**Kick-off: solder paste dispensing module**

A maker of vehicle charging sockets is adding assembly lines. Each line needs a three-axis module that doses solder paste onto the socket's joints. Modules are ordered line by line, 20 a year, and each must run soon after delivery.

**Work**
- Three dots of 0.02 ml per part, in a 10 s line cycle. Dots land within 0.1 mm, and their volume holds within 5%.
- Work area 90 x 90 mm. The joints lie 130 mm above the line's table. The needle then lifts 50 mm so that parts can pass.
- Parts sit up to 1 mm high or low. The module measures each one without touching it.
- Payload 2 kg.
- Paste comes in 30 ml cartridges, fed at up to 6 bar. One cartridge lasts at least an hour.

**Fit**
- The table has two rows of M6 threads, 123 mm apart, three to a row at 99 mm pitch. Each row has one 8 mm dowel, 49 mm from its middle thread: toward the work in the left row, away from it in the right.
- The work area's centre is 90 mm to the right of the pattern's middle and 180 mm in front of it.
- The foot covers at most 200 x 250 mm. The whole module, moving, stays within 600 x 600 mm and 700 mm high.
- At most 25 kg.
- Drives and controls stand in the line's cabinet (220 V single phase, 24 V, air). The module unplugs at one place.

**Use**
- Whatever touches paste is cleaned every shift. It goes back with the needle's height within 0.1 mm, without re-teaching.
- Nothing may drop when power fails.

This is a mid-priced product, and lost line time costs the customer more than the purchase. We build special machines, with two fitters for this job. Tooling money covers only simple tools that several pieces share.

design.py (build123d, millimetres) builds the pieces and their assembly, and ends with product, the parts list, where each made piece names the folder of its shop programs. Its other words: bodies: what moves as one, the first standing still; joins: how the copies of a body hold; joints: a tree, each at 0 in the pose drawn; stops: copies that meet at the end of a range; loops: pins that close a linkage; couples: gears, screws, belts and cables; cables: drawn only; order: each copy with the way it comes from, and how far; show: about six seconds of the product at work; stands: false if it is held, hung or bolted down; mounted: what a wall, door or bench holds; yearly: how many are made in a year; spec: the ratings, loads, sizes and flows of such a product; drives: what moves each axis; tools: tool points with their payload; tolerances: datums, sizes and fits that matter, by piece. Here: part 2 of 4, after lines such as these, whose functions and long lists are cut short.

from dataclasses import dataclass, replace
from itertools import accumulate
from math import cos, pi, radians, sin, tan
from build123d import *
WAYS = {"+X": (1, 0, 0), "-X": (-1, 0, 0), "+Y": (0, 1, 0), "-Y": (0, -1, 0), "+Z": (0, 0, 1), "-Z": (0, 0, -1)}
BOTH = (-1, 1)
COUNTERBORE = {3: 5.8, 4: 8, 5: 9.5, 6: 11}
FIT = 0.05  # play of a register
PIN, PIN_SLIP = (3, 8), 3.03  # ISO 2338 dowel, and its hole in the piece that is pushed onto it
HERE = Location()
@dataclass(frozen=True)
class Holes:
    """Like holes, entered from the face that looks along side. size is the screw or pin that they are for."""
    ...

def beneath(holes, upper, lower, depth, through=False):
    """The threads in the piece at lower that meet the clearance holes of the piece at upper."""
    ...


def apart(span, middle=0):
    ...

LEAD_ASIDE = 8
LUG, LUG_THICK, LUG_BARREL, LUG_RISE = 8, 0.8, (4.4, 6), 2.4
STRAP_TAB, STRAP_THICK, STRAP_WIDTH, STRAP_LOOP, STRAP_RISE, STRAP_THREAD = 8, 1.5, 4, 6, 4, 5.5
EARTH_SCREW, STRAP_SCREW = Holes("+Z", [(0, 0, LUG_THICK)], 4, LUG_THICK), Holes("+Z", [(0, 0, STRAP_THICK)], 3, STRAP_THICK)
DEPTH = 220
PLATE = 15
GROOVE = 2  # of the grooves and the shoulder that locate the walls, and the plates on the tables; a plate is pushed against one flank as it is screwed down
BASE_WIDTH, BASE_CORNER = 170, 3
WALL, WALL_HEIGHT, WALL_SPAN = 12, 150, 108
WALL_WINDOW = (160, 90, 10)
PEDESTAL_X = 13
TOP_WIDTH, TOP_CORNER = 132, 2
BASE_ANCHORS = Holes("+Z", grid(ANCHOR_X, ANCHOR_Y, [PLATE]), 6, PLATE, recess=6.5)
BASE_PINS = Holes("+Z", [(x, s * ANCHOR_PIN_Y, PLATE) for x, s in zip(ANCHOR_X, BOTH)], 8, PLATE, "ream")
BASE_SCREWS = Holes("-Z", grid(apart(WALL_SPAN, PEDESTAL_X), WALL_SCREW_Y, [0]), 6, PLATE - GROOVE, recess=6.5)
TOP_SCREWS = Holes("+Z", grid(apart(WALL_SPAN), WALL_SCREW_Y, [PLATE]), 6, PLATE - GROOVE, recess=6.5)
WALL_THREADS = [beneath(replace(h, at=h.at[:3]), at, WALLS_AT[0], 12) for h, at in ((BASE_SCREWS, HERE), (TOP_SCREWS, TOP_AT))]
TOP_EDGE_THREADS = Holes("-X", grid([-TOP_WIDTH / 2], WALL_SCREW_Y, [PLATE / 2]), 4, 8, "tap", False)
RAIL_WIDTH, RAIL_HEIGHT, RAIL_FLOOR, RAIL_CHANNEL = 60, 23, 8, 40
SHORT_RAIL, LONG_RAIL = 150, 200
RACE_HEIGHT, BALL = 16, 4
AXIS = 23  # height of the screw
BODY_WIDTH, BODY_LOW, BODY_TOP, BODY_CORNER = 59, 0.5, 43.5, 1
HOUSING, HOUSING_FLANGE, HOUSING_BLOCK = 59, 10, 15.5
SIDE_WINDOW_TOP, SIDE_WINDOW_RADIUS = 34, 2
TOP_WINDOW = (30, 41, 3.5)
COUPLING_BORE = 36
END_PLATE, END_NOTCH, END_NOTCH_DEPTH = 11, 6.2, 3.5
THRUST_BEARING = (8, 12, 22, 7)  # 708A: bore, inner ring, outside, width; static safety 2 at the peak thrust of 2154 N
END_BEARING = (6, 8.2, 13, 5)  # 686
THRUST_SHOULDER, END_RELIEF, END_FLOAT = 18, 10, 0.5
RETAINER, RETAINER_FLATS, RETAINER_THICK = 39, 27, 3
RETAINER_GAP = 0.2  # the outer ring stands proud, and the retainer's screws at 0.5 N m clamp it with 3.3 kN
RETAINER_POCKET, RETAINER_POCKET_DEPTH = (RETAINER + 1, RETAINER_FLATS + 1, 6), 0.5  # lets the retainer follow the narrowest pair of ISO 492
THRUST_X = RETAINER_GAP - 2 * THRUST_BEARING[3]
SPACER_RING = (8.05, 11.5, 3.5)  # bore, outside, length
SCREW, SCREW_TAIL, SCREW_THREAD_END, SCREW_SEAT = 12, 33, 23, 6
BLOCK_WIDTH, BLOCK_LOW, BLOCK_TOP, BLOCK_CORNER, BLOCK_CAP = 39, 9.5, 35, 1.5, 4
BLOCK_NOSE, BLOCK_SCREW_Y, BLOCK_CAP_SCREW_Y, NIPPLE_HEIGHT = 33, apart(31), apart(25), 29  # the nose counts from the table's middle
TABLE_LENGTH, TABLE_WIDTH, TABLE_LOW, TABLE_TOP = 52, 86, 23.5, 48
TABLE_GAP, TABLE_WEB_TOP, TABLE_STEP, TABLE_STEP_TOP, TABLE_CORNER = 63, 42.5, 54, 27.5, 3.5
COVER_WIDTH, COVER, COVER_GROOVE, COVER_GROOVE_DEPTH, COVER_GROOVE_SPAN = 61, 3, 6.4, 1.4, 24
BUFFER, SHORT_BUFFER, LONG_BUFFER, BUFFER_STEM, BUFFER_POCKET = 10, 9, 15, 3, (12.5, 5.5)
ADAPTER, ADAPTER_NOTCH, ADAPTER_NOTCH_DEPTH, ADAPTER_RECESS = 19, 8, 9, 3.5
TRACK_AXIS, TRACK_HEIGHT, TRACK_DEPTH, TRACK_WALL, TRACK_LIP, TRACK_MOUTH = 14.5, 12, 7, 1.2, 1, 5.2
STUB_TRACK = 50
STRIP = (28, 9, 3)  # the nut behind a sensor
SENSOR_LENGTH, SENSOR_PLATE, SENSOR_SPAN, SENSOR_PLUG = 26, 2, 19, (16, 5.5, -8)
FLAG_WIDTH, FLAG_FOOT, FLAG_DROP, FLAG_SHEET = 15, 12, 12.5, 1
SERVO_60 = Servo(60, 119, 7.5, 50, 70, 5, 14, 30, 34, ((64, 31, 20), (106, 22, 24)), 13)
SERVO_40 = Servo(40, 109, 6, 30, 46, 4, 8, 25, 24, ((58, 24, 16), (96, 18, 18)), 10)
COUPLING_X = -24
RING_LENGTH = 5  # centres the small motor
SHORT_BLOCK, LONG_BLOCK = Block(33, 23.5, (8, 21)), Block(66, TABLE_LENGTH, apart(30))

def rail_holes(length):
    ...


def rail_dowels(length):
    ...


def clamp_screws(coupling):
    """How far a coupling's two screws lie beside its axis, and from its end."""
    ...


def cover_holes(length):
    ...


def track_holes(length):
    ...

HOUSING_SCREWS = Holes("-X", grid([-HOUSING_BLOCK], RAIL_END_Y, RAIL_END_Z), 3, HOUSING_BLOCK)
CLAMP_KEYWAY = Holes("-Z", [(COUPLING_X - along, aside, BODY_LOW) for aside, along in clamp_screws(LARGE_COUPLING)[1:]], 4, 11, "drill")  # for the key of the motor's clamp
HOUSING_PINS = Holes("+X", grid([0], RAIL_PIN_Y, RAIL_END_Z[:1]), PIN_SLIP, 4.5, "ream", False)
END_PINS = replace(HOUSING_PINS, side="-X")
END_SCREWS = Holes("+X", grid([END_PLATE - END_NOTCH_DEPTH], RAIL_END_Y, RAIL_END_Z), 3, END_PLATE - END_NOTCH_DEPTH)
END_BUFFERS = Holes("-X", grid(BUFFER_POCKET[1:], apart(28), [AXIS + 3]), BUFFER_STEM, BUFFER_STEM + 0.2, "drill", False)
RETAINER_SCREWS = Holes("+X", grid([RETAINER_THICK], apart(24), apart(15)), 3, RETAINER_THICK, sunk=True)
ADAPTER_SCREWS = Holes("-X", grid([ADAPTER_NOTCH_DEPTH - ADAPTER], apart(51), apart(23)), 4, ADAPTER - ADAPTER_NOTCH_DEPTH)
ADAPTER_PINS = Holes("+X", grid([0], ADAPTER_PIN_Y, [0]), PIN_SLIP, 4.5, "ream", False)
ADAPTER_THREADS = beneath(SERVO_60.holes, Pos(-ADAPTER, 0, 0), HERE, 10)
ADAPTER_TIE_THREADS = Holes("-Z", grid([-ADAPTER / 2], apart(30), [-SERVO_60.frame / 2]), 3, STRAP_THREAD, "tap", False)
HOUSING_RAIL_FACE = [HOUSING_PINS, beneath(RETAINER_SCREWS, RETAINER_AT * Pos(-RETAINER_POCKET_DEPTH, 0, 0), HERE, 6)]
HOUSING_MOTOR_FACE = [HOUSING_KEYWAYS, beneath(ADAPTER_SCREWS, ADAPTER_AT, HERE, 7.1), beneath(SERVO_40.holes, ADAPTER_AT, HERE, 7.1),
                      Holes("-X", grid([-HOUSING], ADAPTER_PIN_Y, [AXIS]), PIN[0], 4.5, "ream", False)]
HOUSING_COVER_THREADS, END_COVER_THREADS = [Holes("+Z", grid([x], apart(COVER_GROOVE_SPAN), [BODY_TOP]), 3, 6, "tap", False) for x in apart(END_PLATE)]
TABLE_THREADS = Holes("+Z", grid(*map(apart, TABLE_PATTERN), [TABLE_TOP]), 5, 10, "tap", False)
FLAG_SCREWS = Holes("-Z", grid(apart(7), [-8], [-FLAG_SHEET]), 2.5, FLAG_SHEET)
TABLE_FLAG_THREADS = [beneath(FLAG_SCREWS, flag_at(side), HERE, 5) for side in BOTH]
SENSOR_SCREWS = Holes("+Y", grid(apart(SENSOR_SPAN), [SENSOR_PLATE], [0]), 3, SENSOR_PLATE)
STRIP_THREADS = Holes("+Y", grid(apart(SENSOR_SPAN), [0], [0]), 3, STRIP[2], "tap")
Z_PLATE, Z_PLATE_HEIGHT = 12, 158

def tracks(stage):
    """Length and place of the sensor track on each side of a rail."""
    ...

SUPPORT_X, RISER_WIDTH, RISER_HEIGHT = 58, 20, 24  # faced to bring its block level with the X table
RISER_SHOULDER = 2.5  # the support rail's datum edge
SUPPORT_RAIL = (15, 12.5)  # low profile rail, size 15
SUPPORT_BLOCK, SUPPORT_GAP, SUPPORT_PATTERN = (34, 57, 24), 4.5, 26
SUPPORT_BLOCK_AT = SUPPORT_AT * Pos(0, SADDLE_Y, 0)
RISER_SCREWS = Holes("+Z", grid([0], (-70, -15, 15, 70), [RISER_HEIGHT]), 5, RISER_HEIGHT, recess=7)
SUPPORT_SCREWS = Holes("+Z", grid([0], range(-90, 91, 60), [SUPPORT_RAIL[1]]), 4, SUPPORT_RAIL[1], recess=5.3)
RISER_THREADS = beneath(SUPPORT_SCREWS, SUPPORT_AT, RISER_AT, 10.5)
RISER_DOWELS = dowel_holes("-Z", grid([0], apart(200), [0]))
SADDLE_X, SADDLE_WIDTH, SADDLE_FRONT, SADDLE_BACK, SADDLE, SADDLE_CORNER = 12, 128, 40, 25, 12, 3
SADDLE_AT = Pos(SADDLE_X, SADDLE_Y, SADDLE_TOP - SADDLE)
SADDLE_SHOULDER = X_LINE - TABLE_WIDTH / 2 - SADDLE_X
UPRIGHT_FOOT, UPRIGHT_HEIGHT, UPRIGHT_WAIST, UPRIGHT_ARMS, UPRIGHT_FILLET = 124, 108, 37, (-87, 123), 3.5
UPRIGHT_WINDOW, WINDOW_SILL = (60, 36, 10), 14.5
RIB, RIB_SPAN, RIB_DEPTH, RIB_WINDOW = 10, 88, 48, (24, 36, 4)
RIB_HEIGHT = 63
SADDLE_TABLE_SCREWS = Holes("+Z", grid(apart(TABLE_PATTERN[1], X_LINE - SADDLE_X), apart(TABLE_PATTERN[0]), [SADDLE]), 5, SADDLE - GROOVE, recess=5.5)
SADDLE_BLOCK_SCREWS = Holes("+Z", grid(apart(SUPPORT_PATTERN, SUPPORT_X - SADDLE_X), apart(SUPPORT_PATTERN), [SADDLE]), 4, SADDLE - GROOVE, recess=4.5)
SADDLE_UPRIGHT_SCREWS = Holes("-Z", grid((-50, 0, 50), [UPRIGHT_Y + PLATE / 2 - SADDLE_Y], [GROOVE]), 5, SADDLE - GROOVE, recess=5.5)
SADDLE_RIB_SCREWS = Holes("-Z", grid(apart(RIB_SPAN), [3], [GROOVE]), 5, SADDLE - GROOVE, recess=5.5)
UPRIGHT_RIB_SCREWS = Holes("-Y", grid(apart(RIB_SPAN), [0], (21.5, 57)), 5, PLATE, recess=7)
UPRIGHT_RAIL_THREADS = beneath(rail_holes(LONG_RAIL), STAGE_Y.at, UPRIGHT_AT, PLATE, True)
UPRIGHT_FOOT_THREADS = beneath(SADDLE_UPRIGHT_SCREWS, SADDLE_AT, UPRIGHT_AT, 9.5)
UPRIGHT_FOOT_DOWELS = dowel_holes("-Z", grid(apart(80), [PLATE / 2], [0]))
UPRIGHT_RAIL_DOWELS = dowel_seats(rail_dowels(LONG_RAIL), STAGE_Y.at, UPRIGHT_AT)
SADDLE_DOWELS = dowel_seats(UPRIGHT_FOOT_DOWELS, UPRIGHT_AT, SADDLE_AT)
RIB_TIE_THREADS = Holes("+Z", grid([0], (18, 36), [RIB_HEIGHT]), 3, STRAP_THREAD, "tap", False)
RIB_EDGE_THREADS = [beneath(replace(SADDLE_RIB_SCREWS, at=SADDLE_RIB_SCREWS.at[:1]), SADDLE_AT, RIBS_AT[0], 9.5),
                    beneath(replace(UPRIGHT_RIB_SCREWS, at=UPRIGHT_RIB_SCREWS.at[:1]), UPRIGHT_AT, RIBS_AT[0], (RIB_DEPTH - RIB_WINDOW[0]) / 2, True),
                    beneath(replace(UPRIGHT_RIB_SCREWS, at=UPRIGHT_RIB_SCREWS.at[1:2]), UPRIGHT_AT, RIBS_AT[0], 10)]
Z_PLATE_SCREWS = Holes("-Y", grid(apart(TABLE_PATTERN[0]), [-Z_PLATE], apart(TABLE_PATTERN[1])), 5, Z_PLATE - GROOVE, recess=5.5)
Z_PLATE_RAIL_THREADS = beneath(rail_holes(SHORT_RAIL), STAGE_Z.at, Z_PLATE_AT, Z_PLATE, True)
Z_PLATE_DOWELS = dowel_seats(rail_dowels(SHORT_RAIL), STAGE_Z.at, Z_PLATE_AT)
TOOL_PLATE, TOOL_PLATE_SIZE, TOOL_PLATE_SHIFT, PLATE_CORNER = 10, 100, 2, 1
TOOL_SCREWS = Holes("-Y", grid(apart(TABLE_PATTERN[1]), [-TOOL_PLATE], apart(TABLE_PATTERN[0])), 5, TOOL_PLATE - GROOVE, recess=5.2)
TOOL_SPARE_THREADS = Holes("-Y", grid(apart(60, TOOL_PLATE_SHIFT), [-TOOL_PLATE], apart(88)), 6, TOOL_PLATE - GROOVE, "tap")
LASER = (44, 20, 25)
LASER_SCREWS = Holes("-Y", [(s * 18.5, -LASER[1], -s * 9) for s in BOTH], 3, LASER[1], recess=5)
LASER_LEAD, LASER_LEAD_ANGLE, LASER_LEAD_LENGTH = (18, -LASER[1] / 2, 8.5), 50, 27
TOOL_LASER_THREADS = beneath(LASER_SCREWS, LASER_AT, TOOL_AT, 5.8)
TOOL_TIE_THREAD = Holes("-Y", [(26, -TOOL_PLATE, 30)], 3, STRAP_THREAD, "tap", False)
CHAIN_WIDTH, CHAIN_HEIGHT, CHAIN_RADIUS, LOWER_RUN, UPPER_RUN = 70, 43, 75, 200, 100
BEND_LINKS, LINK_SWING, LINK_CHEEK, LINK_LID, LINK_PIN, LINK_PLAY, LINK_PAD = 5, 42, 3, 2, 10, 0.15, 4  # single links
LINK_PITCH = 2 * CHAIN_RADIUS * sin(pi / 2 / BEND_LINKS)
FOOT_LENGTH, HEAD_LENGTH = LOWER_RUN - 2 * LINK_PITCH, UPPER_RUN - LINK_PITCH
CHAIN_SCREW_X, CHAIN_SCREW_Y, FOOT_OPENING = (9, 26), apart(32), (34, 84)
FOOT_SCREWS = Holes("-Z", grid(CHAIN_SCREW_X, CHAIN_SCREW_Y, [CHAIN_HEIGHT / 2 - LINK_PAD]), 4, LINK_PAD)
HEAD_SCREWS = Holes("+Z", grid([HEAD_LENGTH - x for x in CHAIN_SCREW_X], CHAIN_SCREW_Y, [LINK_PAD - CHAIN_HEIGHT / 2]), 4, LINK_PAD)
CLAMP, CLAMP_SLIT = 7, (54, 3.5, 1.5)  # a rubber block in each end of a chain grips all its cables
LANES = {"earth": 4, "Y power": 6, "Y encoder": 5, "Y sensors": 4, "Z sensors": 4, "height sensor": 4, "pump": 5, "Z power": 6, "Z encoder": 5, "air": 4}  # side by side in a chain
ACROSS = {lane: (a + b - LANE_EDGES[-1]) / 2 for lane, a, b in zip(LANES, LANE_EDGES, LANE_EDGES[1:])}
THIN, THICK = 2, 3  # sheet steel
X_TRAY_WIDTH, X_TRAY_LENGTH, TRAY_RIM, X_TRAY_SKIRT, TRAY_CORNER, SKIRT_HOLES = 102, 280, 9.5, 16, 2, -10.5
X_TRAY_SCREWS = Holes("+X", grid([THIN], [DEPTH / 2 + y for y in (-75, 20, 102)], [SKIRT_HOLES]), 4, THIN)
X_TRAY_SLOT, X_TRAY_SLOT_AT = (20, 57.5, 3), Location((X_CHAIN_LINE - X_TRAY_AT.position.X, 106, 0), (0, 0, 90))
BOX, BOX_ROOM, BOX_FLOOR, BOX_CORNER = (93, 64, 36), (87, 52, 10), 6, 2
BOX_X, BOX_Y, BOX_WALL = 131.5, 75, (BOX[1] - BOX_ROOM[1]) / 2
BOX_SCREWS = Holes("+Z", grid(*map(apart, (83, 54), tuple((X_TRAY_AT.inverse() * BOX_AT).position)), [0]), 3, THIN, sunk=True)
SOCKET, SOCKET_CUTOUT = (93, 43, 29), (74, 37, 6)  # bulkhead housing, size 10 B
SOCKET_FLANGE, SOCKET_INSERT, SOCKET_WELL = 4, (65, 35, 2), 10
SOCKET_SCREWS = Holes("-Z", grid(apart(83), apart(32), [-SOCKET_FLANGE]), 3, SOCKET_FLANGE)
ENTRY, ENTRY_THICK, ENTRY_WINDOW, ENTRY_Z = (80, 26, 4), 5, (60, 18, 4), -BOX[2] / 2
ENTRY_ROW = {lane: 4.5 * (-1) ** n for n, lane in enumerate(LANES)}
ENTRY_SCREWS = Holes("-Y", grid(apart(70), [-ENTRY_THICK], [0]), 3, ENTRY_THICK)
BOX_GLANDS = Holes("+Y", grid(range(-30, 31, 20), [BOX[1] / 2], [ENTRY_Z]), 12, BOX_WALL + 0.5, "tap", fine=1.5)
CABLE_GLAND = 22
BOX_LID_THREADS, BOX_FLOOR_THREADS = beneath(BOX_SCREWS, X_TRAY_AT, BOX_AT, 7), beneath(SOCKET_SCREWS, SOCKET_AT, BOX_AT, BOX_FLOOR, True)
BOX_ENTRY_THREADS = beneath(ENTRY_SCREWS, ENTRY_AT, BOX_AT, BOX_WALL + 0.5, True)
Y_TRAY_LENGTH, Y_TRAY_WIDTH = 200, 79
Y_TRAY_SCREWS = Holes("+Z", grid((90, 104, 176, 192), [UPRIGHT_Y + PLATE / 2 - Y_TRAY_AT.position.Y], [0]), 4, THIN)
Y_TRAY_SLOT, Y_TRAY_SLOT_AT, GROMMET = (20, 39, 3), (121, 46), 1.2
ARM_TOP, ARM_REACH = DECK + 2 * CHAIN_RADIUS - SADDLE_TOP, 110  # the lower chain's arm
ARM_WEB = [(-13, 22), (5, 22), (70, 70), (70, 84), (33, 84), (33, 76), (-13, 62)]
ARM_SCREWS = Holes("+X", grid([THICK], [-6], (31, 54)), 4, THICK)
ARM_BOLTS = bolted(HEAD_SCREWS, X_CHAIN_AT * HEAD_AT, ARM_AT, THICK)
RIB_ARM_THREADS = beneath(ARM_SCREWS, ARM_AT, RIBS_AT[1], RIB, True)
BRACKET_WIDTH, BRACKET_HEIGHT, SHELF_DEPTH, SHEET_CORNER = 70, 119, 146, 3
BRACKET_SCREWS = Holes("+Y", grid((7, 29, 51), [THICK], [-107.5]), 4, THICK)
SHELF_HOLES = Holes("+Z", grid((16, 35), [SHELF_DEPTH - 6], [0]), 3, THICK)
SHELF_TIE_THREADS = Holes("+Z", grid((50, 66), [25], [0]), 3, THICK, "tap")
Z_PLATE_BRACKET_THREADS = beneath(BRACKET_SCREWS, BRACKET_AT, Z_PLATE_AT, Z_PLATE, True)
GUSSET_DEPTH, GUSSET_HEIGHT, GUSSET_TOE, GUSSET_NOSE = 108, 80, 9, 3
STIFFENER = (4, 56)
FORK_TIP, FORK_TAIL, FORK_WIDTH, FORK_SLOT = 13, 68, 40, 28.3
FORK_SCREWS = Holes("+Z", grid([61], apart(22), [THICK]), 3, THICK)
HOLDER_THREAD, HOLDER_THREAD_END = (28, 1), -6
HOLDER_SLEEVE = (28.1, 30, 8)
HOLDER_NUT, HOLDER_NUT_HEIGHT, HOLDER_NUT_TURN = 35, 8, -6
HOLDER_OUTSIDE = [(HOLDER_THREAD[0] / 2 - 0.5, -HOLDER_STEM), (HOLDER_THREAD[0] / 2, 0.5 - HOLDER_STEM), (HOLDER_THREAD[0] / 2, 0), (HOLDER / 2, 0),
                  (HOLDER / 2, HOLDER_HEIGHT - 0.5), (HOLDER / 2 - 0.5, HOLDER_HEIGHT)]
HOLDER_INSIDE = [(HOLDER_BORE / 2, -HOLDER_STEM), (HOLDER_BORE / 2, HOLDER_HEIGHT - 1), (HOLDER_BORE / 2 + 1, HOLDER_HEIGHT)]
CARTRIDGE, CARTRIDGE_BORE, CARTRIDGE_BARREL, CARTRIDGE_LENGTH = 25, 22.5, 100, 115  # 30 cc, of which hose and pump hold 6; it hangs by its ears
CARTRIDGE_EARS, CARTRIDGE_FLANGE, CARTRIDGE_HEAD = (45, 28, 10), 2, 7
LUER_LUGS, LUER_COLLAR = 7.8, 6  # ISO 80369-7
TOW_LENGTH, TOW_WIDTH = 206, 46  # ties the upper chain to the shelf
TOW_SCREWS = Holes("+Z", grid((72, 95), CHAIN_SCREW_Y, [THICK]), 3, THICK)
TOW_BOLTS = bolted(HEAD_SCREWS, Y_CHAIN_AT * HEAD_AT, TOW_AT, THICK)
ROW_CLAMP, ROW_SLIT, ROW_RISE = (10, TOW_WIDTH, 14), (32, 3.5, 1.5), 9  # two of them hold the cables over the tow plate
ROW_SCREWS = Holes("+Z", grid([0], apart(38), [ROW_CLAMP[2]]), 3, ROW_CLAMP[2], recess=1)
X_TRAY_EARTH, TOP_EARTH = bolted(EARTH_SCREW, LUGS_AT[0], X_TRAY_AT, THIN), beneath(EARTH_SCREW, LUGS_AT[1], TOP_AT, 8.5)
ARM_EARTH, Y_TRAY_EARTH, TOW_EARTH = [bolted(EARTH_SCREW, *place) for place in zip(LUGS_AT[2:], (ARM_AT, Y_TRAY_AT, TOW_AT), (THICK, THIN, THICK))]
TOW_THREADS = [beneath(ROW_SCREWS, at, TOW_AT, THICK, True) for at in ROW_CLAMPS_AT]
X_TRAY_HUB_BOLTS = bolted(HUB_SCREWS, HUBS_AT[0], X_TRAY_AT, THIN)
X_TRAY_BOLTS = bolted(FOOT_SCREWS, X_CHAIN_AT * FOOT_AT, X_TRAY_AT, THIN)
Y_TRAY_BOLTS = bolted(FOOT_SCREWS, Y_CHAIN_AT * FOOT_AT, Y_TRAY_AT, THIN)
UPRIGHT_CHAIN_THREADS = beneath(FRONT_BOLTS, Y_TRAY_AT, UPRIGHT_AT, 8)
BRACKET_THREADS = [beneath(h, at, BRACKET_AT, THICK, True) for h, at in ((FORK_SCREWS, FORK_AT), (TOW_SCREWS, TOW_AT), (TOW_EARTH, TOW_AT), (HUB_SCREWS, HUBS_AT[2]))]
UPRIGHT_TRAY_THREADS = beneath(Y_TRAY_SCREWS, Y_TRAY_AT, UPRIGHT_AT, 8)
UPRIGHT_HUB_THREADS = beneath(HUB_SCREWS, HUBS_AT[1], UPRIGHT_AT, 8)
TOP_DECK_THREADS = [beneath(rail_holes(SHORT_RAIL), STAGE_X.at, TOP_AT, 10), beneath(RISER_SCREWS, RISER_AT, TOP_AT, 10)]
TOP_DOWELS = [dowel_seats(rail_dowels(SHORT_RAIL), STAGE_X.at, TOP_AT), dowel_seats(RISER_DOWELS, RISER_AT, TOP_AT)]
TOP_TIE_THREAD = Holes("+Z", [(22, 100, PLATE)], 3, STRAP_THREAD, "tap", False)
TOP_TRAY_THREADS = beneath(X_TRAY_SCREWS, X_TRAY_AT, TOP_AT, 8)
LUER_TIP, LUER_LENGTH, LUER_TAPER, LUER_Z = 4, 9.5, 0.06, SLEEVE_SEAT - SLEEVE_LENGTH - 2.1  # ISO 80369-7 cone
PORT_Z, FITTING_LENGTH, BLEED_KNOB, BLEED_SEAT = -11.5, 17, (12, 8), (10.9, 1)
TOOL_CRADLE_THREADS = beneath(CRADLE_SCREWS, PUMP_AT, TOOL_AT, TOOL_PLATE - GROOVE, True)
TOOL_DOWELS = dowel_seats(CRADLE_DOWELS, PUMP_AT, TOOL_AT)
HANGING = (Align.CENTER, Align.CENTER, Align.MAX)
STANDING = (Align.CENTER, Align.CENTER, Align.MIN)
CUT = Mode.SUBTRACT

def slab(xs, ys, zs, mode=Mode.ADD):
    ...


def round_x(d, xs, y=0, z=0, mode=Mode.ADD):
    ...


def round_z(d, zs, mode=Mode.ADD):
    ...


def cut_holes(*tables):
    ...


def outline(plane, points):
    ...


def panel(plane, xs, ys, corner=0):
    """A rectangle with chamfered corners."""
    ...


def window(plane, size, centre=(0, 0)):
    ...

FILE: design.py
def disc(plane, d):
    with BuildSketch(plane) as sketch:
        Circle(d / 2)
    return sketch.sketch


def hexagon(flats, z=0):
    with BuildSketch(Plane.XY.offset(z)) as sketch:
        RegularPolygon(flats / 2, 6, major_radius=False)
    return sketch.sketch


def notches(holes, width, inward=0):
    """Rooms for screw heads, open to the nearer side of a stage."""
    with BuildSketch(Plane.YZ.offset(holes.at[0][0])) as sketch:
        with Locations(*[(y + (width - inward) / 2 * (1 if y > 0 else -1), z) for _, y, z in holes.at]):
            SlotCenterToCenter(width + inward, width)
    return sketch.sketch


def dowel_slot(holes):
    """The far dowel of a long pair stands in a slot, which takes up the error in their distance."""
    near, far = map(Vector, holes.at)
    with BuildSketch(Plane(far, far - near, WAYS[holes.side])) as sketch:
        SlotCenterToCenter(1, holes.size)
    return sketch.sketch


def cut_hole_and_slot(holes):
    cut_holes(replace(holes, at=holes.at[:1]))
    extrude(dowel_slot(holes), -holes.depth, mode=CUT)


def turn(outside, inside=None):
    inside = inside or [(0, outside[0][1]), (0, outside[-1][1])]
    revolve(outline(Plane.XZ, [*outside, *reversed(inside)]), Axis.Z)


def folded(plane, middle, sheet):
    """The section of a bent sheet round its middle line; the inner radius is one thickness."""
    with BuildSketch(plane) as sketch:
        with BuildLine():
            FilletPolyline(*middle, radius=1.5 * sheet)
        trace(line_width=sheet)
    return sketch.sketch


def make_ring(bore, outside, length):
    with BuildPart() as ring:
        round_z(outside, (0, length))
        round_z(bore, (0, length), CUT)
    return ring.part


# ---------------------------------------------------------------- pedestal
def base_outline():
    return panel(Plane.XY, apart(BASE_WIDTH), apart(DEPTH), BASE_CORNER)


def make_base_plate():
    with BuildPart() as plate:
        extrude(base_outline(), PLATE)
        for x in apart(WALL_SPAN, PEDESTAL_X):
            slab(apart(WALL + 2 * FIT, x), apart(DEPTH), (PLATE - GROOVE, PLATE), CUT)
        cut_holes(BASE_ANCHORS, BASE_PINS, BASE_SCREWS)
    return plate.part


def wall_outline():
    return panel(Plane.YZ, apart(DEPTH), apart(WALL_HEIGHT))


def make_wall():
    with BuildPart() as wall:
        extrude(wall_outline(), WALL / 2, both=True)
        extrude(window(Plane.YZ, WALL_WINDOW), WALL, both=True, mode=CUT)
        cut_holes(*WALL_THREADS)
    return wall.part


def top_outline():
    return panel(Plane.XY, apart(TOP_WIDTH), apart(DEPTH), TOP_CORNER)


def make_top_plate():
    with BuildPart() as plate:
        extrude(top_outline(), PLATE)
        for x in apart(WALL_SPAN):
            slab(apart(WALL + 2 * FIT, x), apart(DEPTH), (0, GROOVE), CUT)
        cut_holes(TOP_SCREWS, *TOP_DECK_THREADS, *TOP_DOWELS, TOP_EDGE_THREADS, TOP_TRAY_THREADS, TOP_EARTH, TOP_TIE_THREAD)
    return plate.part


def riser_outline():
    return panel(Plane.XY, apart(RISER_WIDTH), apart(DEPTH))


def make_riser():
    with BuildPart() as riser:
        extrude(riser_outline(), RISER_HEIGHT + RISER_SHOULDER)
        slab((-RISER_WIDTH, SUPPORT_RAIL[0] / 2), apart(DEPTH), (RISER_HEIGHT, RISER_HEIGHT + RISER_SHOULDER), CUT)
        cut_holes(RISER_SCREWS, RISER_THREADS)
        cut_hole_and_slot(RISER_DOWELS)
    return riser.part


def support_section(play=0):
    half, height = SUPPORT_RAIL[0] / 2 + play, SUPPORT_RAIL[1] + play
    flank = [(half, 0), (half, 3), (half - 2, 5), (half - 2, 7.5), (half, 9.5), (half, height - 1.2), (half - 1.2, height)]
    return outline(Plane.XZ, [*flank, *[(-x, z) for x, z in reversed(flank)]])


def make_support_rail():
    with BuildPart() as rail:
        extrude(support_section(), DEPTH / 2, both=True)
        cut_holes(SUPPORT_SCREWS)
    return rail.part


SUPPORT_BLOCK_THREADS = beneath(SADDLE_BLOCK_SCREWS, SADDLE_AT, SUPPORT_BLOCK_AT, 6)


def make_support_block():
    width, length, height = SUPPORT_BLOCK
    with BuildPart() as block:
        slab(apart(width), apart(40), (SUPPORT_GAP, height))
        slab(apart(width - 1), apart(length), (SUPPORT_GAP, height - 0.5))  # return caps and wipers
        with Locations(Plane((0, -length / 2, height - 5.5), z_dir=WAYS["-Y"])):  # grease nipple
            Cylinder(3, 2, align=STANDING)
            Cylinder(1.8, 5, align=STANDING)
        extrude(support_section(0.02), length, both=True, mode=CUT)
        cut_holes(SUPPORT_BLOCK_THREADS)
    return block.part


# ---------------------------------------------------------------- stages
def rail_threads(stage):
    return [beneath(HOUSING_SCREWS, HERE, HERE, 6.5), beneath(END_SCREWS, stage.end, stage.at, 6.5),
            *[beneath(track_holes(length), at, stage.at, 4.5) for length, at in tracks(stage)]]


def make_guide_rail(stage):
    with BuildPart() as rail:
        slab((0, stage.rail), apart(RAIL_WIDTH), (0, RAIL_HEIGHT))
        chamfer(rail.edges().filter_by(Axis.X), 1)
        slab((0, stage.rail), apart(RAIL_CHANNEL), (RAIL_FLOOR, RAIL_HEIGHT), CUT)
        for y in apart(BLOCK_WIDTH):
            round_x(BALL + 0.04, (0, stage.rail), y, RACE_HEIGHT, CUT)
        cut_holes(rail_holes(stage.rail), *rail_threads(stage))
        cut_hole_and_slot(rail_dowels(stage.rail))
        for x in (0, stage.rail):
            for _, y, z in HOUSING_PINS.at:
                round_x(PIN[0], apart(PIN[1], x), y, z, CUT)
    return rail.part


def make_guide_block(stage):
    tail = BLOCK_NOSE - stage.block.length
    with BuildPart() as block:
        extrude(panel(Plane.YZ.offset(tail + BLOCK_CAP), apart(BLOCK_WIDTH), (BLOCK_LOW, BLOCK_TOP), BLOCK_CORNER), stage.block.length - 2 * BLOCK_CAP)
        extrude(panel(Plane.YZ.offset(tail), apart(BLOCK_WIDTH - 1), (BLOCK_LOW, BLOCK_TOP - 0.5), BLOCK_CORNER), stage.block.length)  # return caps and wipers
        for y in apart(BLOCK_WIDTH):  # the loaded rows of balls
            round_x(BALL, (tail + BLOCK_CAP, BLOCK_NOSE - BLOCK_CAP), y, RACE_HEIGHT)
        with Locations(*[Plane((x, y, AXIS), z_dir=(way, 0, 0)) for x, way in zip((tail, BLOCK_NOSE), BOTH) for y in BLOCK_CAP_SCREW_Y]):  # the caps' screws
            Cylinder(2.5, 2, align=HANGING, mode=CUT)
            with Locations((0, 0, -0.3)):
                Cylinder(2, 2, align=HANGING)
                Cylinder(0.8, 1, align=HANGING, mode=CUT)
        with Locations(Plane((BLOCK_NOSE - BLOCK_CAP / 2, BLOCK_WIDTH / 2 - 1, NIPPLE_HEIGHT), z_dir=WAYS["+Y"])):  # grease nipple of guide and screw
            Cylinder(1.8, 3, align=STANDING)
            Cylinder(1.4, 7, align=STANDING)
        round_x(SCREW + 0.06, (tail, BLOCK_NOSE), 0, AXIS, CUT)
        cut_holes(stage.block.threads)
    return block.part


def make_ball_screw(stage):
    # its ball track is left plain
    journal, seat, end = THRUST_BEARING[0] / 2, SCREW_SEAT / 2, (END_BEARING[0] + 0.004) / 2  # the far journal is ground k5
    tip = stage.rail + END_BEARING[3]
    with BuildPart() as screw:
        turn([(seat - 0.4, -SCREW_TAIL), (seat, 0.4 - SCREW_TAIL), (seat, -SCREW_THREAD_END), (journal - 0.5, -SCREW_THREAD_END), (journal, 0.5 - SCREW_THREAD_END),
              (journal, RETAINER_GAP), (5.5, RETAINER_GAP), (5.5, 1), (SCREW / 2, 1), (SCREW / 2, stage.rail - 1), (3.9, stage.rail - 1), (3.9, stage.rail),
              (end, stage.rail), (end, tip - 0.4), (end - 0.4, tip)])
    return screw.part


def body_section():
    with BuildSketch(Plane.YZ) as sketch:
        with Locations((0, BODY_LOW)):
            Rectangle(BODY_WIDTH, BODY_TOP - BODY_LOW, align=(Align.CENTER, Align.MIN))
        chamfer(sketch.vertices().group_by(Axis.Y)[-1], BODY_CORNER)
    return sketch.sketch


def housing_window():
    return window(Plane.XY.offset(BODY_TOP), TOP_WINDOW, (HOUSING_FLANGE - HOUSING + TOP_WINDOW[0] / 2, 0))


def retainer_pocket():
    return window(Plane.YZ, RETAINER_POCKET, (0, AXIS))


def make_coupling_housing():
    room = HOUSING - HOUSING_FLANGE - HOUSING_BLOCK
    with BuildPart() as housing:
        extrude(body_section(), -HOUSING)
        extrude(window(Plane.XZ, (room, 2 * SIDE_WINDOW_TOP, SIDE_WINDOW_RADIUS), (-HOUSING_BLOCK - room / 2, 0)), BODY_WIDTH, both=True, mode=CUT)
        extrude(housing_window(), -BODY_TOP, mode=CUT)
        extrude(retainer_pocket(), -RETAINER_POCKET_DEPTH, mode=CUT)
        round_x(COUPLING_BORE, (-HOUSING, HOUSING_FLANGE - HOUSING), 0, AXIS, CUT)
        round_x(THRUST_BEARING[2], (THRUST_X, 0), 0, AXIS, CUT)
        round_x(THRUST_SHOULDER, (-HOUSING_BLOCK, 0), 0, AXIS, CUT)
        mouths = housing.edges().filter_by(GeomType.CIRCLE).group_by(Axis.X)
        chamfer(mouths[0] + mouths[-2].sort_by(SortBy.RADIUS)[-1:], 0.4)
        cut_holes(HOUSING_SCREWS, *HOUSING_RAIL_FACE, *HOUSING_MOTOR_FACE, HOUSING_COVER_THREADS, CLAMP_KEYWAY)
    return housing.part


def make_end_plate():
    seat = END_BEARING[3] + END_FLOAT
    with BuildPart() as plate:
        extrude(body_section(), END_PLATE)
        round_x(END_BEARING[2], (0, seat), 0, AXIS, CUT)
        round_x(END_RELIEF, (0, seat + 1), 0, AXIS, CUT)
        chamfer(plate.edges().filter_by(GeomType.CIRCLE).group_by(Axis.X)[0], 0.4)
        extrude(notches(END_SCREWS, END_NOTCH), END_NOTCH_DEPTH, mode=CUT)
        for floor, y, z in END_BUFFERS.at:
            round_x(BUFFER_POCKET[0], (0, floor), y, z, CUT)
        cut_holes(END_SCREWS, END_PINS, END_BUFFERS, END_COVER_THREADS)
    return plate.part


def retainer_outline():
    with BuildSketch(Plane.YZ) as sketch:
        Circle(RETAINER / 2)
        Rectangle(RETAINER + 1, RETAINER_FLATS, mode=Mode.INTERSECT)
    return sketch.sketch


def make_bearing_retainer():
    with BuildPart() as retainer:
        extrude(Pos(RETAINER_GAP, 0, 0) * retainer_outline(), RETAINER_THICK - RETAINER_GAP)
        round_x(THRUST_SHOULDER, (0, RETAINER_THICK), mode=CUT)
        cut_holes(RETAINER_SCREWS)
    return retainer.part


def make_bearing_spacer():
    return make_ring(*SPACER_RING)


def make_centring_ring():
    return make_ring(SERVO_40.pilot, COUPLING_BORE - FIT, RING_LENGTH)


def table_outline(block):
    with BuildSketch() as sketch:
        Rectangle(TABLE_LENGTH, TABLE_WIDTH)
        if block.web < TABLE_LENGTH:
            with Locations((-TABLE_LENGTH / 2, 0)):  # the wings pass the housing
                RectangleRounded(2 * (TABLE_LENGTH - block.web), TABLE_GAP, TABLE_CORNER, mode=CUT)
    return sketch.sketch


def table_on(block):
    with BuildPart() as table:
        extrude(Pos(0, 0, TABLE_LOW) * table_outline(block), TABLE_TOP - TABLE_LOW)
        slab(apart(TABLE_LENGTH), apart(TABLE_GAP), (TABLE_WEB_TOP, TABLE_TOP), CUT)
        slab(apart(TABLE_LENGTH), apart(TABLE_STEP), (TABLE_LOW, TABLE_STEP_TOP), CUT)
        slab(apart(TABLE_LENGTH), apart(BLOCK_WIDTH + 2 * FIT), (TABLE_LOW, BLOCK_TOP), CUT)
        cut_holes(block.screws, block.buffers, TABLE_THREADS, *TABLE_FLAG_THREADS)
    return table.part


def make_table():
    return table_on(LONG_BLOCK)


def make_short_table():
    return table_on(SHORT_BLOCK)


def cover_section():
    half, floor = COVER_WIDTH / 2, COVER - COVER_GROOVE_DEPTH
    inner, outer = apart(COVER_GROOVE, COVER_GROOVE_SPAN / 2)
    side = [(half, 0), (half, COVER - 1), (half - 1, COVER), (outer, COVER), (outer, floor), (inner, floor), (inner, COVER)]
    return [*side, *[(-y, z) for y, z in reversed(side)]]


def cover(length):
    with BuildPart() as profile:
        extrude(outline(Plane.YZ, cover_section()), length / 2 + END_PLATE, both=True)
        cut_holes(cover_holes(length))
    return profile.part


def make_short_cover():
    return cover(SHORT_RAIL)


def make_long_cover():
    return cover(LONG_RAIL)


def track_section():
    half, lip = TRACK_HEIGHT / 2, TRACK_DEPTH - TRACK_LIP
    side = [(TRACK_WALL, half - TRACK_WALL), (lip, half - TRACK_WALL), (lip, TRACK_MOUTH / 2), (TRACK_DEPTH, TRACK_MOUTH / 2), (TRACK_DEPTH, half), (0, half)]
    return [*side, *[(y, -z) for y, z in reversed(side)]]


def track(length):
    with BuildPart() as profile:
        extrude(outline(Plane.YZ, track_section()), length / 2, both=True)
        cut_holes(track_holes(length))
    return profile.part


def make_short_sensor_track():
    return track(SHORT_RAIL)


def make_long_sensor_track():
    return track(LONG_RAIL)


def make_stub_sensor_track():
    return track(STUB_TRACK)


def make_nut_strip():
    with BuildPart() as strip:
        extrude(panel(Plane.XZ, apart(STRIP[0]), apart(STRIP[1]), 1), STRIP[2])
        cut_holes(STRIP_THREADS)
    return strip.part


def make_flag():
    middle = -FLAG_SHEET / 2
    with BuildPart() as flag:
        extrude(folded(Plane.YZ, [(-FLAG_FOOT, middle), (middle, middle), (middle, -FLAG_DROP)], FLAG_SHEET), FLAG_WIDTH / 2, both=True)
        cut_holes(FLAG_SCREWS)
    return flag.part


def make_slot_sensor():
    low, top = -11.5, TRACK_HEIGHT / 2
    with BuildPart() as sensor:
        slab(apart(SENSOR_LENGTH), (0, SENSOR_PLATE), (low, top))
        slab(apart(8), (0, 12), (low, top))
        slab(apart(8), (3.5, 8.5), (-4.5, top), CUT)
        slab((-SENSOR_LENGTH / 2, SENSOR_PLUG[0] + 3), (0, SENSOR_PLUG[1]), (low, -4.5))  # angled plug
        cut_holes(SENSOR_SCREWS)
    return sensor.part


def make_buffer(height):
    with BuildPart() as buffer:
        round_z(BUFFER, (0, height))
        round_z(BUFFER_STEM + 0.3, (0.2 - BUFFER_STEM, 0))
    return buffer.part


def adapter_notches():
    return notches(ADAPTER_SCREWS, ADAPTER_NOTCH, 2)


def make_motor_adapter():
    with BuildPart() as adapter:
        slab((-ADAPTER, 0), apart(SERVO_60.frame), apart(SERVO_60.frame))
        round_x(COUPLING_BORE, (-ADAPTER, 0), mode=CUT)
        round_x(SERVO_60.pilot, (-ADAPTER, ADAPTER_RECESS - ADAPTER), mode=CUT)
        chamfer(adapter.edges().filter_by(GeomType.CIRCLE).group_by(Axis.X)[0], 0.4)
        extrude(adapter_notches(), -ADAPTER_NOTCH_DEPTH, mode=CUT)
        cut_holes(ADAPTER_SCREWS, ADAPTER_PINS, ADAPTER_THREADS, ADAPTER_TIE_THREADS)
    return adapter.part


def servo_section(servo, x, less=0):
    """The frame, with its corners scooped out for the flange screws."""
    scoop = servo.screw + 0.5
    inner = servo.circle / 2 * cos(radians(45)) - scoop - less
    with BuildSketch(Plane.YZ.offset(x)) as sketch:
        Rectangle(servo.frame - 2 * less, servo.frame - 2 * less)
        with GridLocations(2 * inner + 20, 2 * inner + 20, 2, 2):
            RectangleRounded(20, 20, scoop + less, mode=CUT)
        chamfer([v for v in sketch.vertices() if max(abs(v.X), abs(v.Y)) > servo.frame / 2 - less - 0.1], servo.frame / 30)
    return sketch.sketch


def make_servo_stator(servo):
    top, seam = servo.frame / 2, servo.encoder - servo.length
    with BuildPart() as motor:
        extrude(window(Plane.YZ, (servo.frame, servo.frame, 3)), -servo.flange)
        round_x(servo.pilot - 0.02, (0, 2.5))
        extrude(servo_section(servo, 0, 0.6), -servo.length)
        for start, end in ((-servo.flange - 0.5, seam + 6), (seam + 5.5, seam + 0.5), (seam, 1.5 - servo.length)):  # stator pack, rear shield, encoder cap
            extrude(servo_section(servo, start), end - start)
        with Locations(*[Rot(90 * side, 0, 0) for side in range(4)]):  # on each side a sunk screw of the encoder cap, and a pry notch in the flange
            slab((seam - 5, seam + 0.5), (-0.45 * top, -top), (0.85 * top, top), CUT)
            round_x(0.1 * top, (seam - 1.5, seam + 0.5), -0.53 * top, 0.92 * top)
            slab((-3.5, 0), (0.55 * top, 0.75 * top), (top - 1, top), CUT)
        for behind, length, width in servo.plugs:
            extrude(window(Plane.XY.offset(top - 1), (length + 2, width + 2, 2), (-behind, 0)), 3.5)
            extrude(panel(Plane.XY.offset(top), apart(length, -behind), apart(width), 2), servo.plug_height)
            chamfer(motor.faces().group_by(Axis.Z)[-1].sort_by(Axis.X)[0].edges(), 1)
            seats = [(-behind, y) for y in apart(width - 4)] + [(2 - behind - length / 2, 0)] * (length > width)
            with Locations(*[(x, y, top + servo.plug_height - 3) for x, y in seats]):  # two screws hold the encoder's plug, three the power plug
                Cylinder(2.6, 3, align=STANDING, mode=CUT)
                Cylinder(1.7, 2, align=STANDING)
        round_x(servo.shaft + 0.06, (seam - 10, 3), mode=CUT)
        round_x(top + 1, (seam + 9, -servo.flange - 7), mode=CUT)
        cut_holes(servo.holes)
    return motor.part


def make_servo_rotor(servo):
    seam = servo.encoder - servo.length
    with BuildPart() as rotor:
        round_x(servo.shaft, (seam - 9.9, servo.shaft_length))
        chamfer(rotor.edges().group_by(Axis.X)[-1], 0.5)
        round_x(servo.frame / 2, (seam + 9.1, -servo.flange - 7.1))
    return rotor.part


def make_coupling(size, shaft):
    """Two clamping hubs with a disc pack between; z runs from the screw toward the motor."""
    d, length = size
    with BuildPart() as coupling:
        round_z(d - 3, (0, length))
        for zs in ((0, length / 3), (length / 3 + 1, 2 * length / 3 - 1), (2 * length / 3, length)):
            round_z(d, zs)
        round_z(SCREW_SEAT, (0, length), CUT)
        round_z(shaft, (SCREW_TAIL + COUPLING_X + 0.5, length), CUT)
        for x, z in clamp_screws(size):  # slit and clamp screw
            slab((0, d), apart(0.8), apart(length / 3, z), CUT)
            with Locations(Plane((x, d / 8, z), z_dir=WAYS["+Y"])):
                Cylinder(length / 10, d, align=STANDING, mode=CUT)
                Cylinder(length / 12, d / 10, align=STANDING)
    return coupling.part


# ---------------------------------------------------------------- plates between the stages
def saddle_outline():
    return panel(Plane.XY, apart(SADDLE_WIDTH), (-SADDLE_FRONT, SADDLE_BACK), SADDLE_CORNER)


def make_saddle():
    with BuildPart() as saddle:
        extrude(saddle_outline(), SADDLE)
        slab((SADDLE_SHOULDER, SADDLE_WIDTH), apart(DEPTH), (0, GROOVE), CUT)
        cut_holes(SADDLE_TABLE_SCREWS, SADDLE_BLOCK_SCREWS, SADDLE_UPRIGHT_SCREWS, SADDLE_RIB_SCREWS, SADDLE_DOWELS)
    return saddle.part


def upright_outline():
    with BuildSketch(Plane.XZ) as sketch:
        Rectangle(UPRIGHT_FOOT, UPRIGHT_HEIGHT, align=(Align.CENTER, Align.MIN))
        with Locations((UPRIGHT_ARMS[0], UPRIGHT_WAIST)):
            Rectangle(UPRIGHT_ARMS[1] - UPRIGHT_ARMS[0], UPRIGHT_HEIGHT - UPRIGHT_WAIST, align=Align.MIN)
        fillet(sketch.vertices().group_by(Axis.Y)[1].sort_by(Axis.X)[1:3], UPRIGHT_FILLET)
    return sketch.sketch


def upright_window():
    return window(Plane.XZ, UPRIGHT_WINDOW, (0, WINDOW_SILL + UPRIGHT_WINDOW[1] / 2))


def make_upright():
    with BuildPart() as upright:
        extrude(upright_outline(), -PLATE)
        extrude(upright_window(), -PLATE, mode=CUT)
        cut_holes(UPRIGHT_RIB_SCREWS, UPRIGHT_RAIL_THREADS, UPRIGHT_FOOT_THREADS, UPRIGHT_TRAY_THREADS, UPRIGHT_CHAIN_THREADS, UPRIGHT_HUB_THREADS)
        cut_holes(UPRIGHT_RAIL_DOWELS, UPRIGHT_FOOT_DOWELS)
    return upright.part


def rib_outline():
    return panel(Plane.YZ, (0, RIB_DEPTH), (0, RIB_HEIGHT))


def rib_window():
    return window(Plane.YZ, RIB_WINDOW, (RIB_DEPTH / 2, WINDOW_SILL + RIB_WINDOW[1] / 2))


def make_rib():
    with BuildPart() as rib:
        extrude(rib_outline(), RIB / 2, both=True)
        extrude(rib_window(), RIB, both=True, mode=CUT)
        cut_holes(*RIB_EDGE_THREADS, RIB_ARM_THREADS, RIB_TIE_THREADS)
    return rib.part


def z_plate_outline():
    return panel(Plane.XZ, apart(RAIL_WIDTH), apart(Z_PLATE_HEIGHT), PLATE_CORNER)


def make_z_plate():
    with BuildPart() as plate:
        extrude(z_plate_outline(), Z_PLATE)
        slab(apart(RAIL_WIDTH), (-GROOVE, 0), apart(TABLE_WIDTH + 2 * FIT), CUT)
        cut_holes(Z_PLATE_SCREWS, Z_PLATE_RAIL_THREADS, Z_PLATE_DOWELS, Z_PLATE_BRACKET_THREADS)
    return plate.part

def tool_outline():
    return panel(Plane.XZ, apart(TOOL_PLATE_SIZE, TOOL_PLATE_SHIFT), apart(TOOL_PLATE_SIZE), PLATE_CORNER)


def make_tool_plate():
    with BuildPart() as plate:
        extrude(tool_outline(), TOOL_PLATE)
        slab(apart(TABLE_WIDTH + 2 * FIT), (-GROOVE, 0), apart(TOOL_PLATE_SIZE), CUT)
        cut_holes(TOOL_SCREWS, TOOL_SPARE_THREADS, TOOL_LASER_THREADS, TOOL_TIE_THREAD, TOOL_CRADLE_THREADS, TOOL_DOWELS)
    return plate.part


def make_height_sensor():
    x, z = LASER[0] / 2, LASER[2] / 2
    with BuildPart() as sensor:
        extrude(outline(Plane.XZ, [(-x, -z), (x, -z), (x, z - 7), (x - 7, z), (2 - x, z), (-x, z - 7)]), LASER[1], dir=WAYS["-Y"])
        with Locations(Location(LASER_LEAD, (0, 90 - LASER_LEAD_ANGLE, 0))):
            Cylinder(2.3, LASER_LEAD_LENGTH, align=STANDING)
        slab((-12, 2), apart(10, -LASER[1] / 2), (z - 0.4, z), CUT)  # display
        for key in (-16, 5.5, 10.5):
            slab(apart(3.5, key), apart(10, -LASER[1] / 2), (z, z + 0.6))
        for u, front, v in LASER_SCREWS.at:  # the corners are cut back for the screws' heads
            slab(apart(7, u), (front, front + LASER_SCREWS.recess), apart(7, v), CUT)
        slab((-19, 10), apart(12, -LASER[1] / 2), (-z, 0.5 - z), CUT)  # optical window
        cut_holes(LASER_SCREWS)
    return sensor.part


# ---------------------------------------------------------------- cable chains
def cheek(length, ear, socket):
    """One layer of a link's side: a round ear about one pin, and room for the neighbour's ear about the other."""
    room = CHAIN_HEIGHT + 4 * LINK_PLAY
    with BuildSketch(Plane.XZ) as sketch:
        Rectangle(length, CHAIN_HEIGHT, align=(Align.MIN, Align.CENTER))
        if socket is not None:
            with Locations((socket, 0)):
                Circle(room / 2, mode=CUT)
                Rectangle(room, room, -LINK_SWING if socket else 180 + LINK_SWING, (Align.MIN, Align.CENTER), CUT)
        if ear is not None:
            with Locations((ear, 0)):
                Circle(CHAIN_HEIGHT / 2)
    return sketch.sketch


def link_tongue():
    radius = CHAIN_HEIGHT / 2 - LINK_LID - 2 * LINK_PLAY
    with BuildSketch(Plane.XZ) as sketch:
        Circle(radius)
        Circle(radius - 1.5, mode=CUT)
        with Locations((3, 12)):
            Rectangle(CHAIN_HEIGHT, CHAIN_HEIGHT, align=(Align.MAX, Align.MIN), mode=Mode.INTERSECT)
    return sketch.sketch


def link_body(length, eyes=True, pins=True):
    """A closed link from x = 0 to length, with +z on the outside of the bend."""
    top, side = CHAIN_HEIGHT / 2, CHAIN_WIDTH / 2
    inside = side - 2 * LINK_CHEEK
    first, last = 0 if eyes else None, length if pins else None
    outer, inner = cheek(length, last, first), cheek(length, first, last)
    bar = (14 * eyes, length - 14.5 * pins)
    for s in BOTH:
        extrude(Pos(0, s * side, 0) * outer, LINK_CHEEK, dir=(0, -s, 0))
        extrude(Pos(0, s * side, 0) * (outer & inner), 2 * LINK_CHEEK, dir=(0, -s, 0))
        extrude(Pos(0, s * inside, 0) * inner, LINK_CHEEK - LINK_PLAY, dir=(0, s, 0))
        slab(bar, apart(2 * inside), (s * top, s * (top - LINK_LID)))
        if pins:
            with Locations(Plane((length, s * side, 0), z_dir=(0, -s, 0))):
                Cylinder(LINK_PIN / 2, 2 * LINK_CHEEK - 0.5, align=STANDING)
    slab((2 * LINK_PLAY * eyes, length - 2 * LINK_PLAY * pins), apart(2 * (inside - LINK_PLAY)), (top - LINK_LID, top))
    if eyes:
        Cylinder(LINK_PIN / 2 + FIT, CHAIN_WIDTH, rotation=(90, 0, 0), mode=CUT)
        slab((2 * LINK_PLAY, 3), apart(2 * (inside - LINK_PLAY)), (top - LINK_LID - 1, top))
        extrude(link_tongue(), inside - LINK_PLAY, both=True)


def link_end(wall, pad, screws):
    """The end wall of a chain, its screwed pad, and key holes in the opposite lid."""
    inside, down = apart(CHAIN_WIDTH - 4 * LINK_CHEEK), -WAYS[screws.side][2]
    slab(wall, inside, apart(CHAIN_HEIGHT))
    slab(pad, inside, (down * CHAIN_HEIGHT / 2, down * (CHAIN_HEIGHT / 2 - LINK_PAD)))
    cut_holes(screws)
    with Locations(*screws.frames()):
        Cylinder(COUNTERBORE[screws.size] / 2, CHAIN_HEIGHT, align=STANDING, mode=CUT)


def make_chain_link():
    with BuildPart() as link:
        link_body(LINK_PITCH)
    return link.part


def make_chain_foot():
    with BuildPart() as foot:
        link_body(FOOT_LENGTH, eyes=False)
        link_end((0, LINK_LID), (0, FOOT_OPENING[0]), FOOT_SCREWS)
        slab(FOOT_OPENING, apart(CHAIN_WIDTH - 4 * LINK_CHEEK), (0, CHAIN_HEIGHT), CUT)
        slab((FOOT_OPENING[1], FOOT_OPENING[1] + CLAMP), apart(CHAIN_WIDTH - 4 * LINK_CHEEK - 1), (CHAIN_HEIGHT / 2 - LINK_PAD, CHAIN_HEIGHT / 2))
    return foot.part


def make_chain_head():
    with BuildPart() as head:
        link_body(HEAD_LENGTH, pins=False)
        link_end((HEAD_LENGTH - LINK_LID, HEAD_LENGTH), (HEAD_LENGTH - FOOT_OPENING[0], HEAD_LENGTH), HEAD_SCREWS)
        extrude(window(Plane.YZ.offset(HEAD_LENGTH), (57, 7, 2)), -LINK_LID, mode=CUT)  # cable exit
    return head.part


def make_cable_clamp():
    with BuildPart() as clamp:
        slab(apart(CLAMP), apart(CHAIN_WIDTH - 4 * LINK_CHEEK), (LINK_PAD - CHAIN_HEIGHT / 2, CHAIN_HEIGHT / 2 - LINK_LID))
        extrude(window(Plane.YZ, CLAMP_SLIT), CLAMP, both=True, mode=CUT)
    return clamp.part


# ---------------------------------------------------------------- sheet metal, holder and connectors
def lower_tray_slot():
    return window(Plane(X_TRAY_SLOT_AT), X_TRAY_SLOT)


def make_lower_tray():
    m = THIN / 2
    with BuildPart() as tray:
        extrude(folded(Plane.XZ, [(m, -X_TRAY_SKIRT), (m, -m), (X_TRAY_WIDTH - m, -m), (X_TRAY_WIDTH - m, TRAY_RIM)], THIN), X_TRAY_LENGTH, dir=WAYS["+Y"])
        ends = tray.edges().filter_by(Axis.X).group_by(Axis.Z)
        chamfer(ends[0] + ends[-1], TRAY_CORNER)
        extrude(lower_tray_slot(), -THIN, mode=CUT)
        cut_holes(X_TRAY_SCREWS, X_TRAY_BOLTS, X_TRAY_HUB_BOLTS, X_TRAY_EARTH, BOX_SCREWS)
    return tray.part


def make_upper_tray():
    m = THIN / 2
    with BuildPart() as tray:
        extrude(folded(Plane.YZ, [(0, -m), (Y_TRAY_WIDTH - m, -m), (Y_TRAY_WIDTH - m, TRAY_RIM)], THIN), Y_TRAY_LENGTH, dir=WAYS["+X"])
        extrude(window(Plane.XY, Y_TRAY_SLOT, Y_TRAY_SLOT_AT), -THIN, mode=CUT)
        cut_holes(Y_TRAY_SCREWS, Y_TRAY_BOLTS, Y_TRAY_EARTH)
    return tray.part


def make_chain_arm():
    m, (back, neck), front = THICK / 2, ARM_WEB[3], ARM_WEB[4][0]
    with BuildPart() as arm:
        extrude(outline(Plane.YZ, ARM_WEB), THICK, dir=WAYS["+X"])
        extrude(folded(Plane.XZ.offset(-front), [(m, neck), (m, ARM_TOP - m), (ARM_REACH, ARM_TOP - m)], THICK), back - front, dir=WAYS["+Y"])
        cut_holes(ARM_SCREWS, ARM_BOLTS, ARM_EARTH)
    return arm.part


def make_tall_bracket():
    m = THICK / 2
    with BuildPart() as bracket:
        extrude(folded(Plane.YZ, [(m, -BRACKET_HEIGHT), (m, -m), (SHELF_DEPTH, -m)], THICK), BRACKET_WIDTH, dir=WAYS["+X"])
        chamfer(bracket.edges().filter_by(Axis.Z).group_by(Axis.Y)[-1] + bracket.edges().filter_by(Axis.Y).group_by(Axis.Z)[0], SHEET_CORNER)
        cut_holes(BRACKET_SCREWS, SHELF_HOLES, SHELF_TIE_THREADS, *BRACKET_THREADS)
    return bracket.part


def gusset_outline(plane):
    return outline(plane, [(0, -THICK), (0, -GUSSET_HEIGHT), (GUSSET_TOE, -GUSSET_HEIGHT), (GUSSET_DEPTH, -GUSSET_NOSE), (GUSSET_DEPTH, 0), (THICK, 0)])


def make_gusset():
    with BuildPart() as gusset:
        extrude(gusset_outline(Plane.YZ), THICK, dir=WAYS["+X"])
    return gusset.part


def make_stiffener():
    with BuildPart() as stiffener:
        slab((0, THICK), (0, STIFFENER[0]), (-STIFFENER[1], 0))
    return stiffener.part


def fork_outline():
    with BuildSketch() as sketch:
        add(panel(Plane.XY, (-FORK_TIP, FORK_TAIL), apart(FORK_WIDTH), SHEET_CORNER))
        with Locations((-FORK_TIP, 0)):
            SlotCenterToCenter(2 * FORK_TIP, FORK_SLOT, mode=CUT)
    return sketch.sketch


def make_fork():
    with BuildPart() as fork:
        extrude(fork_outline(), THICK)
        cut_holes(FORK_SCREWS)
    return fork.part


def tow_outline():
    return panel(Plane.XY, apart(TOW_LENGTH), apart(TOW_WIDTH), SHEET_CORNER)


def make_tow_plate():
    with BuildPart() as plate:
        extrude(tow_outline(), THICK)
        cut_holes(TOW_SCREWS, TOW_BOLTS, TOW_EARTH, *TOW_THREADS)
    return plate.part


def make_holder():
    with BuildPart() as holder:
        turn(HOLDER_OUTSIDE, HOLDER_INSIDE)
    return holder.part


def make_holder_sleeve():
    return make_ring(*HOLDER_SLEEVE)


def make_holder_nut():
    with BuildPart() as nut:
        extrude(hexagon(HOLDER_NUT), HOLDER_NUT_HEIGHT)
        round_z(HOLDER_THREAD[0], (0, HOLDER_NUT_HEIGHT), CUT)
    return nut.part


def make_paste_cartridge():
    tip, nose = -CARTRIDGE_LENGTH, LUER_COLLAR - CARTRIDGE_LENGTH
    with BuildPart() as cartridge:
        extrude(window(Plane.XY, CARTRIDGE_EARS), CARTRIDGE_FLANGE)
        turn([(5, tip), (5, nose + 3), (CARTRIDGE / 2, -CARTRIDGE_BARREL), (CARTRIDGE / 2, 0)],
             [(LUER_LUGS / 2 + 0.1, tip), (LUER_LUGS / 2 + 0.1, nose), (LUER_TIP / 2, nose), (LUER_TIP / 2, tip - 2), (1.25, tip - 2), (1.25, nose + 3),
              (CARTRIDGE_BORE / 2, -CARTRIDGE_BARREL), (CARTRIDGE_BORE / 2, 0)])
        round_z(CARTRIDGE_BORE, (0, CARTRIDGE_FLANGE), CUT)
    return cartridge.part


def make_cartridge_head():
    with BuildPart() as head:
        extrude(window(Plane.XY, CARTRIDGE_EARS), CARTRIDGE_HEAD)
        chamfer(head.edges().group_by(Axis.Z)[-1], 1)
        round_z(CARTRIDGE_BORE + 0.06, (-10, 0))
        round_z(2.5, (-10, CARTRIDGE_HEAD / 2), CUT)
        round_x(4, (-CARTRIDGE_EARS[0], 2), 0, CARTRIDGE_HEAD / 2, CUT)
    return head.part


def make_luer_fitting():
    with BuildPart() as fitting:
        round_z(LUER_LUGS, (0, LUER_COLLAR - 1))
        extrude(hexagon(11), -5)
        round_z(10.5, (-5, -FITTING_LENGTH))
        round_z(2.5, (-FITTING_LENGTH, LUER_COLLAR), CUT)
        round_z(LUER_TIP - 0.04, (-2.5, LUER_COLLAR), CUT)
        round_z(6, (-4, -FITTING_LENGTH), CUT)
    return fitting.part


def box_outline():
    return panel(Plane.XY, apart(BOX[0]), apart(BOX[1]), BOX_CORNER)


def entry_window():
    return window(Plane.XZ.offset(BOX[1] / 2), ENTRY_WINDOW, (0, ENTRY_Z))


def make_terminal_box():
    with BuildPart() as box:
        extrude(box_outline(), -BOX[2])
        extrude(window(Plane.XY, BOX_ROOM), BOX_FLOOR - BOX[2], mode=CUT)
        extrude(window(Plane.XY, SOCKET_CUTOUT), -BOX[2], mode=CUT)
        extrude(entry_window(), -BOX_WALL, mode=CUT)
        cut_holes(BOX_LID_THREADS, BOX_FLOOR_THREADS, BOX_ENTRY_THREADS, BOX_GLANDS)
    return box.part


def make_entry_plate():
    with BuildPart() as plate:
        extrude(window(Plane.XZ, ENTRY), ENTRY_THICK)
        cut_holes(ENTRY_SCREWS, *[Holes("+Y", [(ACROSS[lane], 0, ENTRY_ROW[lane])], d, ENTRY_THICK, "drill") for lane, d in LANES.items()])
    return plate.part


def make_cable_gland():
    with BuildPart() as gland:
        turn([(6, -8), (6, 5.5), (8.35, 5.5), (8.35, 16.5), (6, CABLE_GLAND)])
        extrude(hexagon(15), 3.5)
        round_z(6.5, (-8, CABLE_GLAND), CUT)
    return gland.part


def make_base_connector():
    length, width, height = SOCKET
    with BuildPart() as socket:
        extrude(window(Plane.XY, (length, width, 3)), -SOCKET_FLANGE)
        extrude(window(Plane.XY, (length - 20, width, 3)), -height)
        extrude(window(Plane.XY, SOCKET_INSERT), -SOCKET_WELL, mode=CUT)  # terminal side of the insert
        extrude(window(Plane.XY.offset(-height), SOCKET_INSERT), 6, mode=CUT)  # plug side
        slab(apart(4, 20), (14, 19), (-height, 6 - height))  # key
        cut_holes(SOCKET_SCREWS)
    return socket.part


def make_earth_lug():
    with BuildPart() as lug:
        round_z(LUG, (0, LUG_THICK))
        slab((0, LEAD_ASIDE), apart(LUG_BARREL[1] - 1), (0, LUG_THICK))
        with Locations((LEAD_ASIDE, 0, LUG_RISE)):
            Cylinder(LUG_BARREL[0] / 2, LUG_BARREL[1], rotation=(90, 0, 0))
        cut_holes(EARTH_SCREW)
    return lug.part


def make_cable_tie():
    # it is pulled tight on its cable; the loop here is that of the thickest
    with BuildPart() as tie:
        round_z(STRAP_TAB, (0, STRAP_THICK))
        slab((0, LEAD_ASIDE), apart(STRAP_WIDTH), (0, STRAP_THICK))
        with Locations((LEAD_ASIDE, 0, STRAP_RISE)):
            Cylinder(STRAP_LOOP / 2 + 0.9, STRAP_WIDTH, rotation=(90, 0, 0))
            Cylinder(STRAP_LOOP / 2, STRAP_WIDTH, rotation=(90, 0, 0), mode=CUT)
        cut_holes(STRAP_SCREW)
    return tie.part


def make_row_clamp():
    with BuildPart() as clamp:
        Box(*ROW_CLAMP, align=STANDING)
        extrude(window(Plane.YZ, ROW_SLIT, (0, ROW_RISE)), ROW_CLAMP[0], both=True, mode=CUT)
        cut_holes(ROW_SCREWS)
    return clamp.part


def make_tray_grommet(slot):
    width, length, corner = slot
    with BuildPart() as grommet:
        extrude(window(Plane.XY.offset(GROMMET), slot), -THIN - 2 * GROMMET)
        for zs in ((0, GROMMET), (-THIN, -THIN - GROMMET)):
            slab(apart(width + 2 * GROMMET), apart(length - 2 * corner), zs)
        extrude(window(Plane.XY, (width - 2 * GROMMET, length - 2 * GROMMET, corner - GROMMET)), 2 * THIN, both=True, mode=CUT)
    return grommet.part
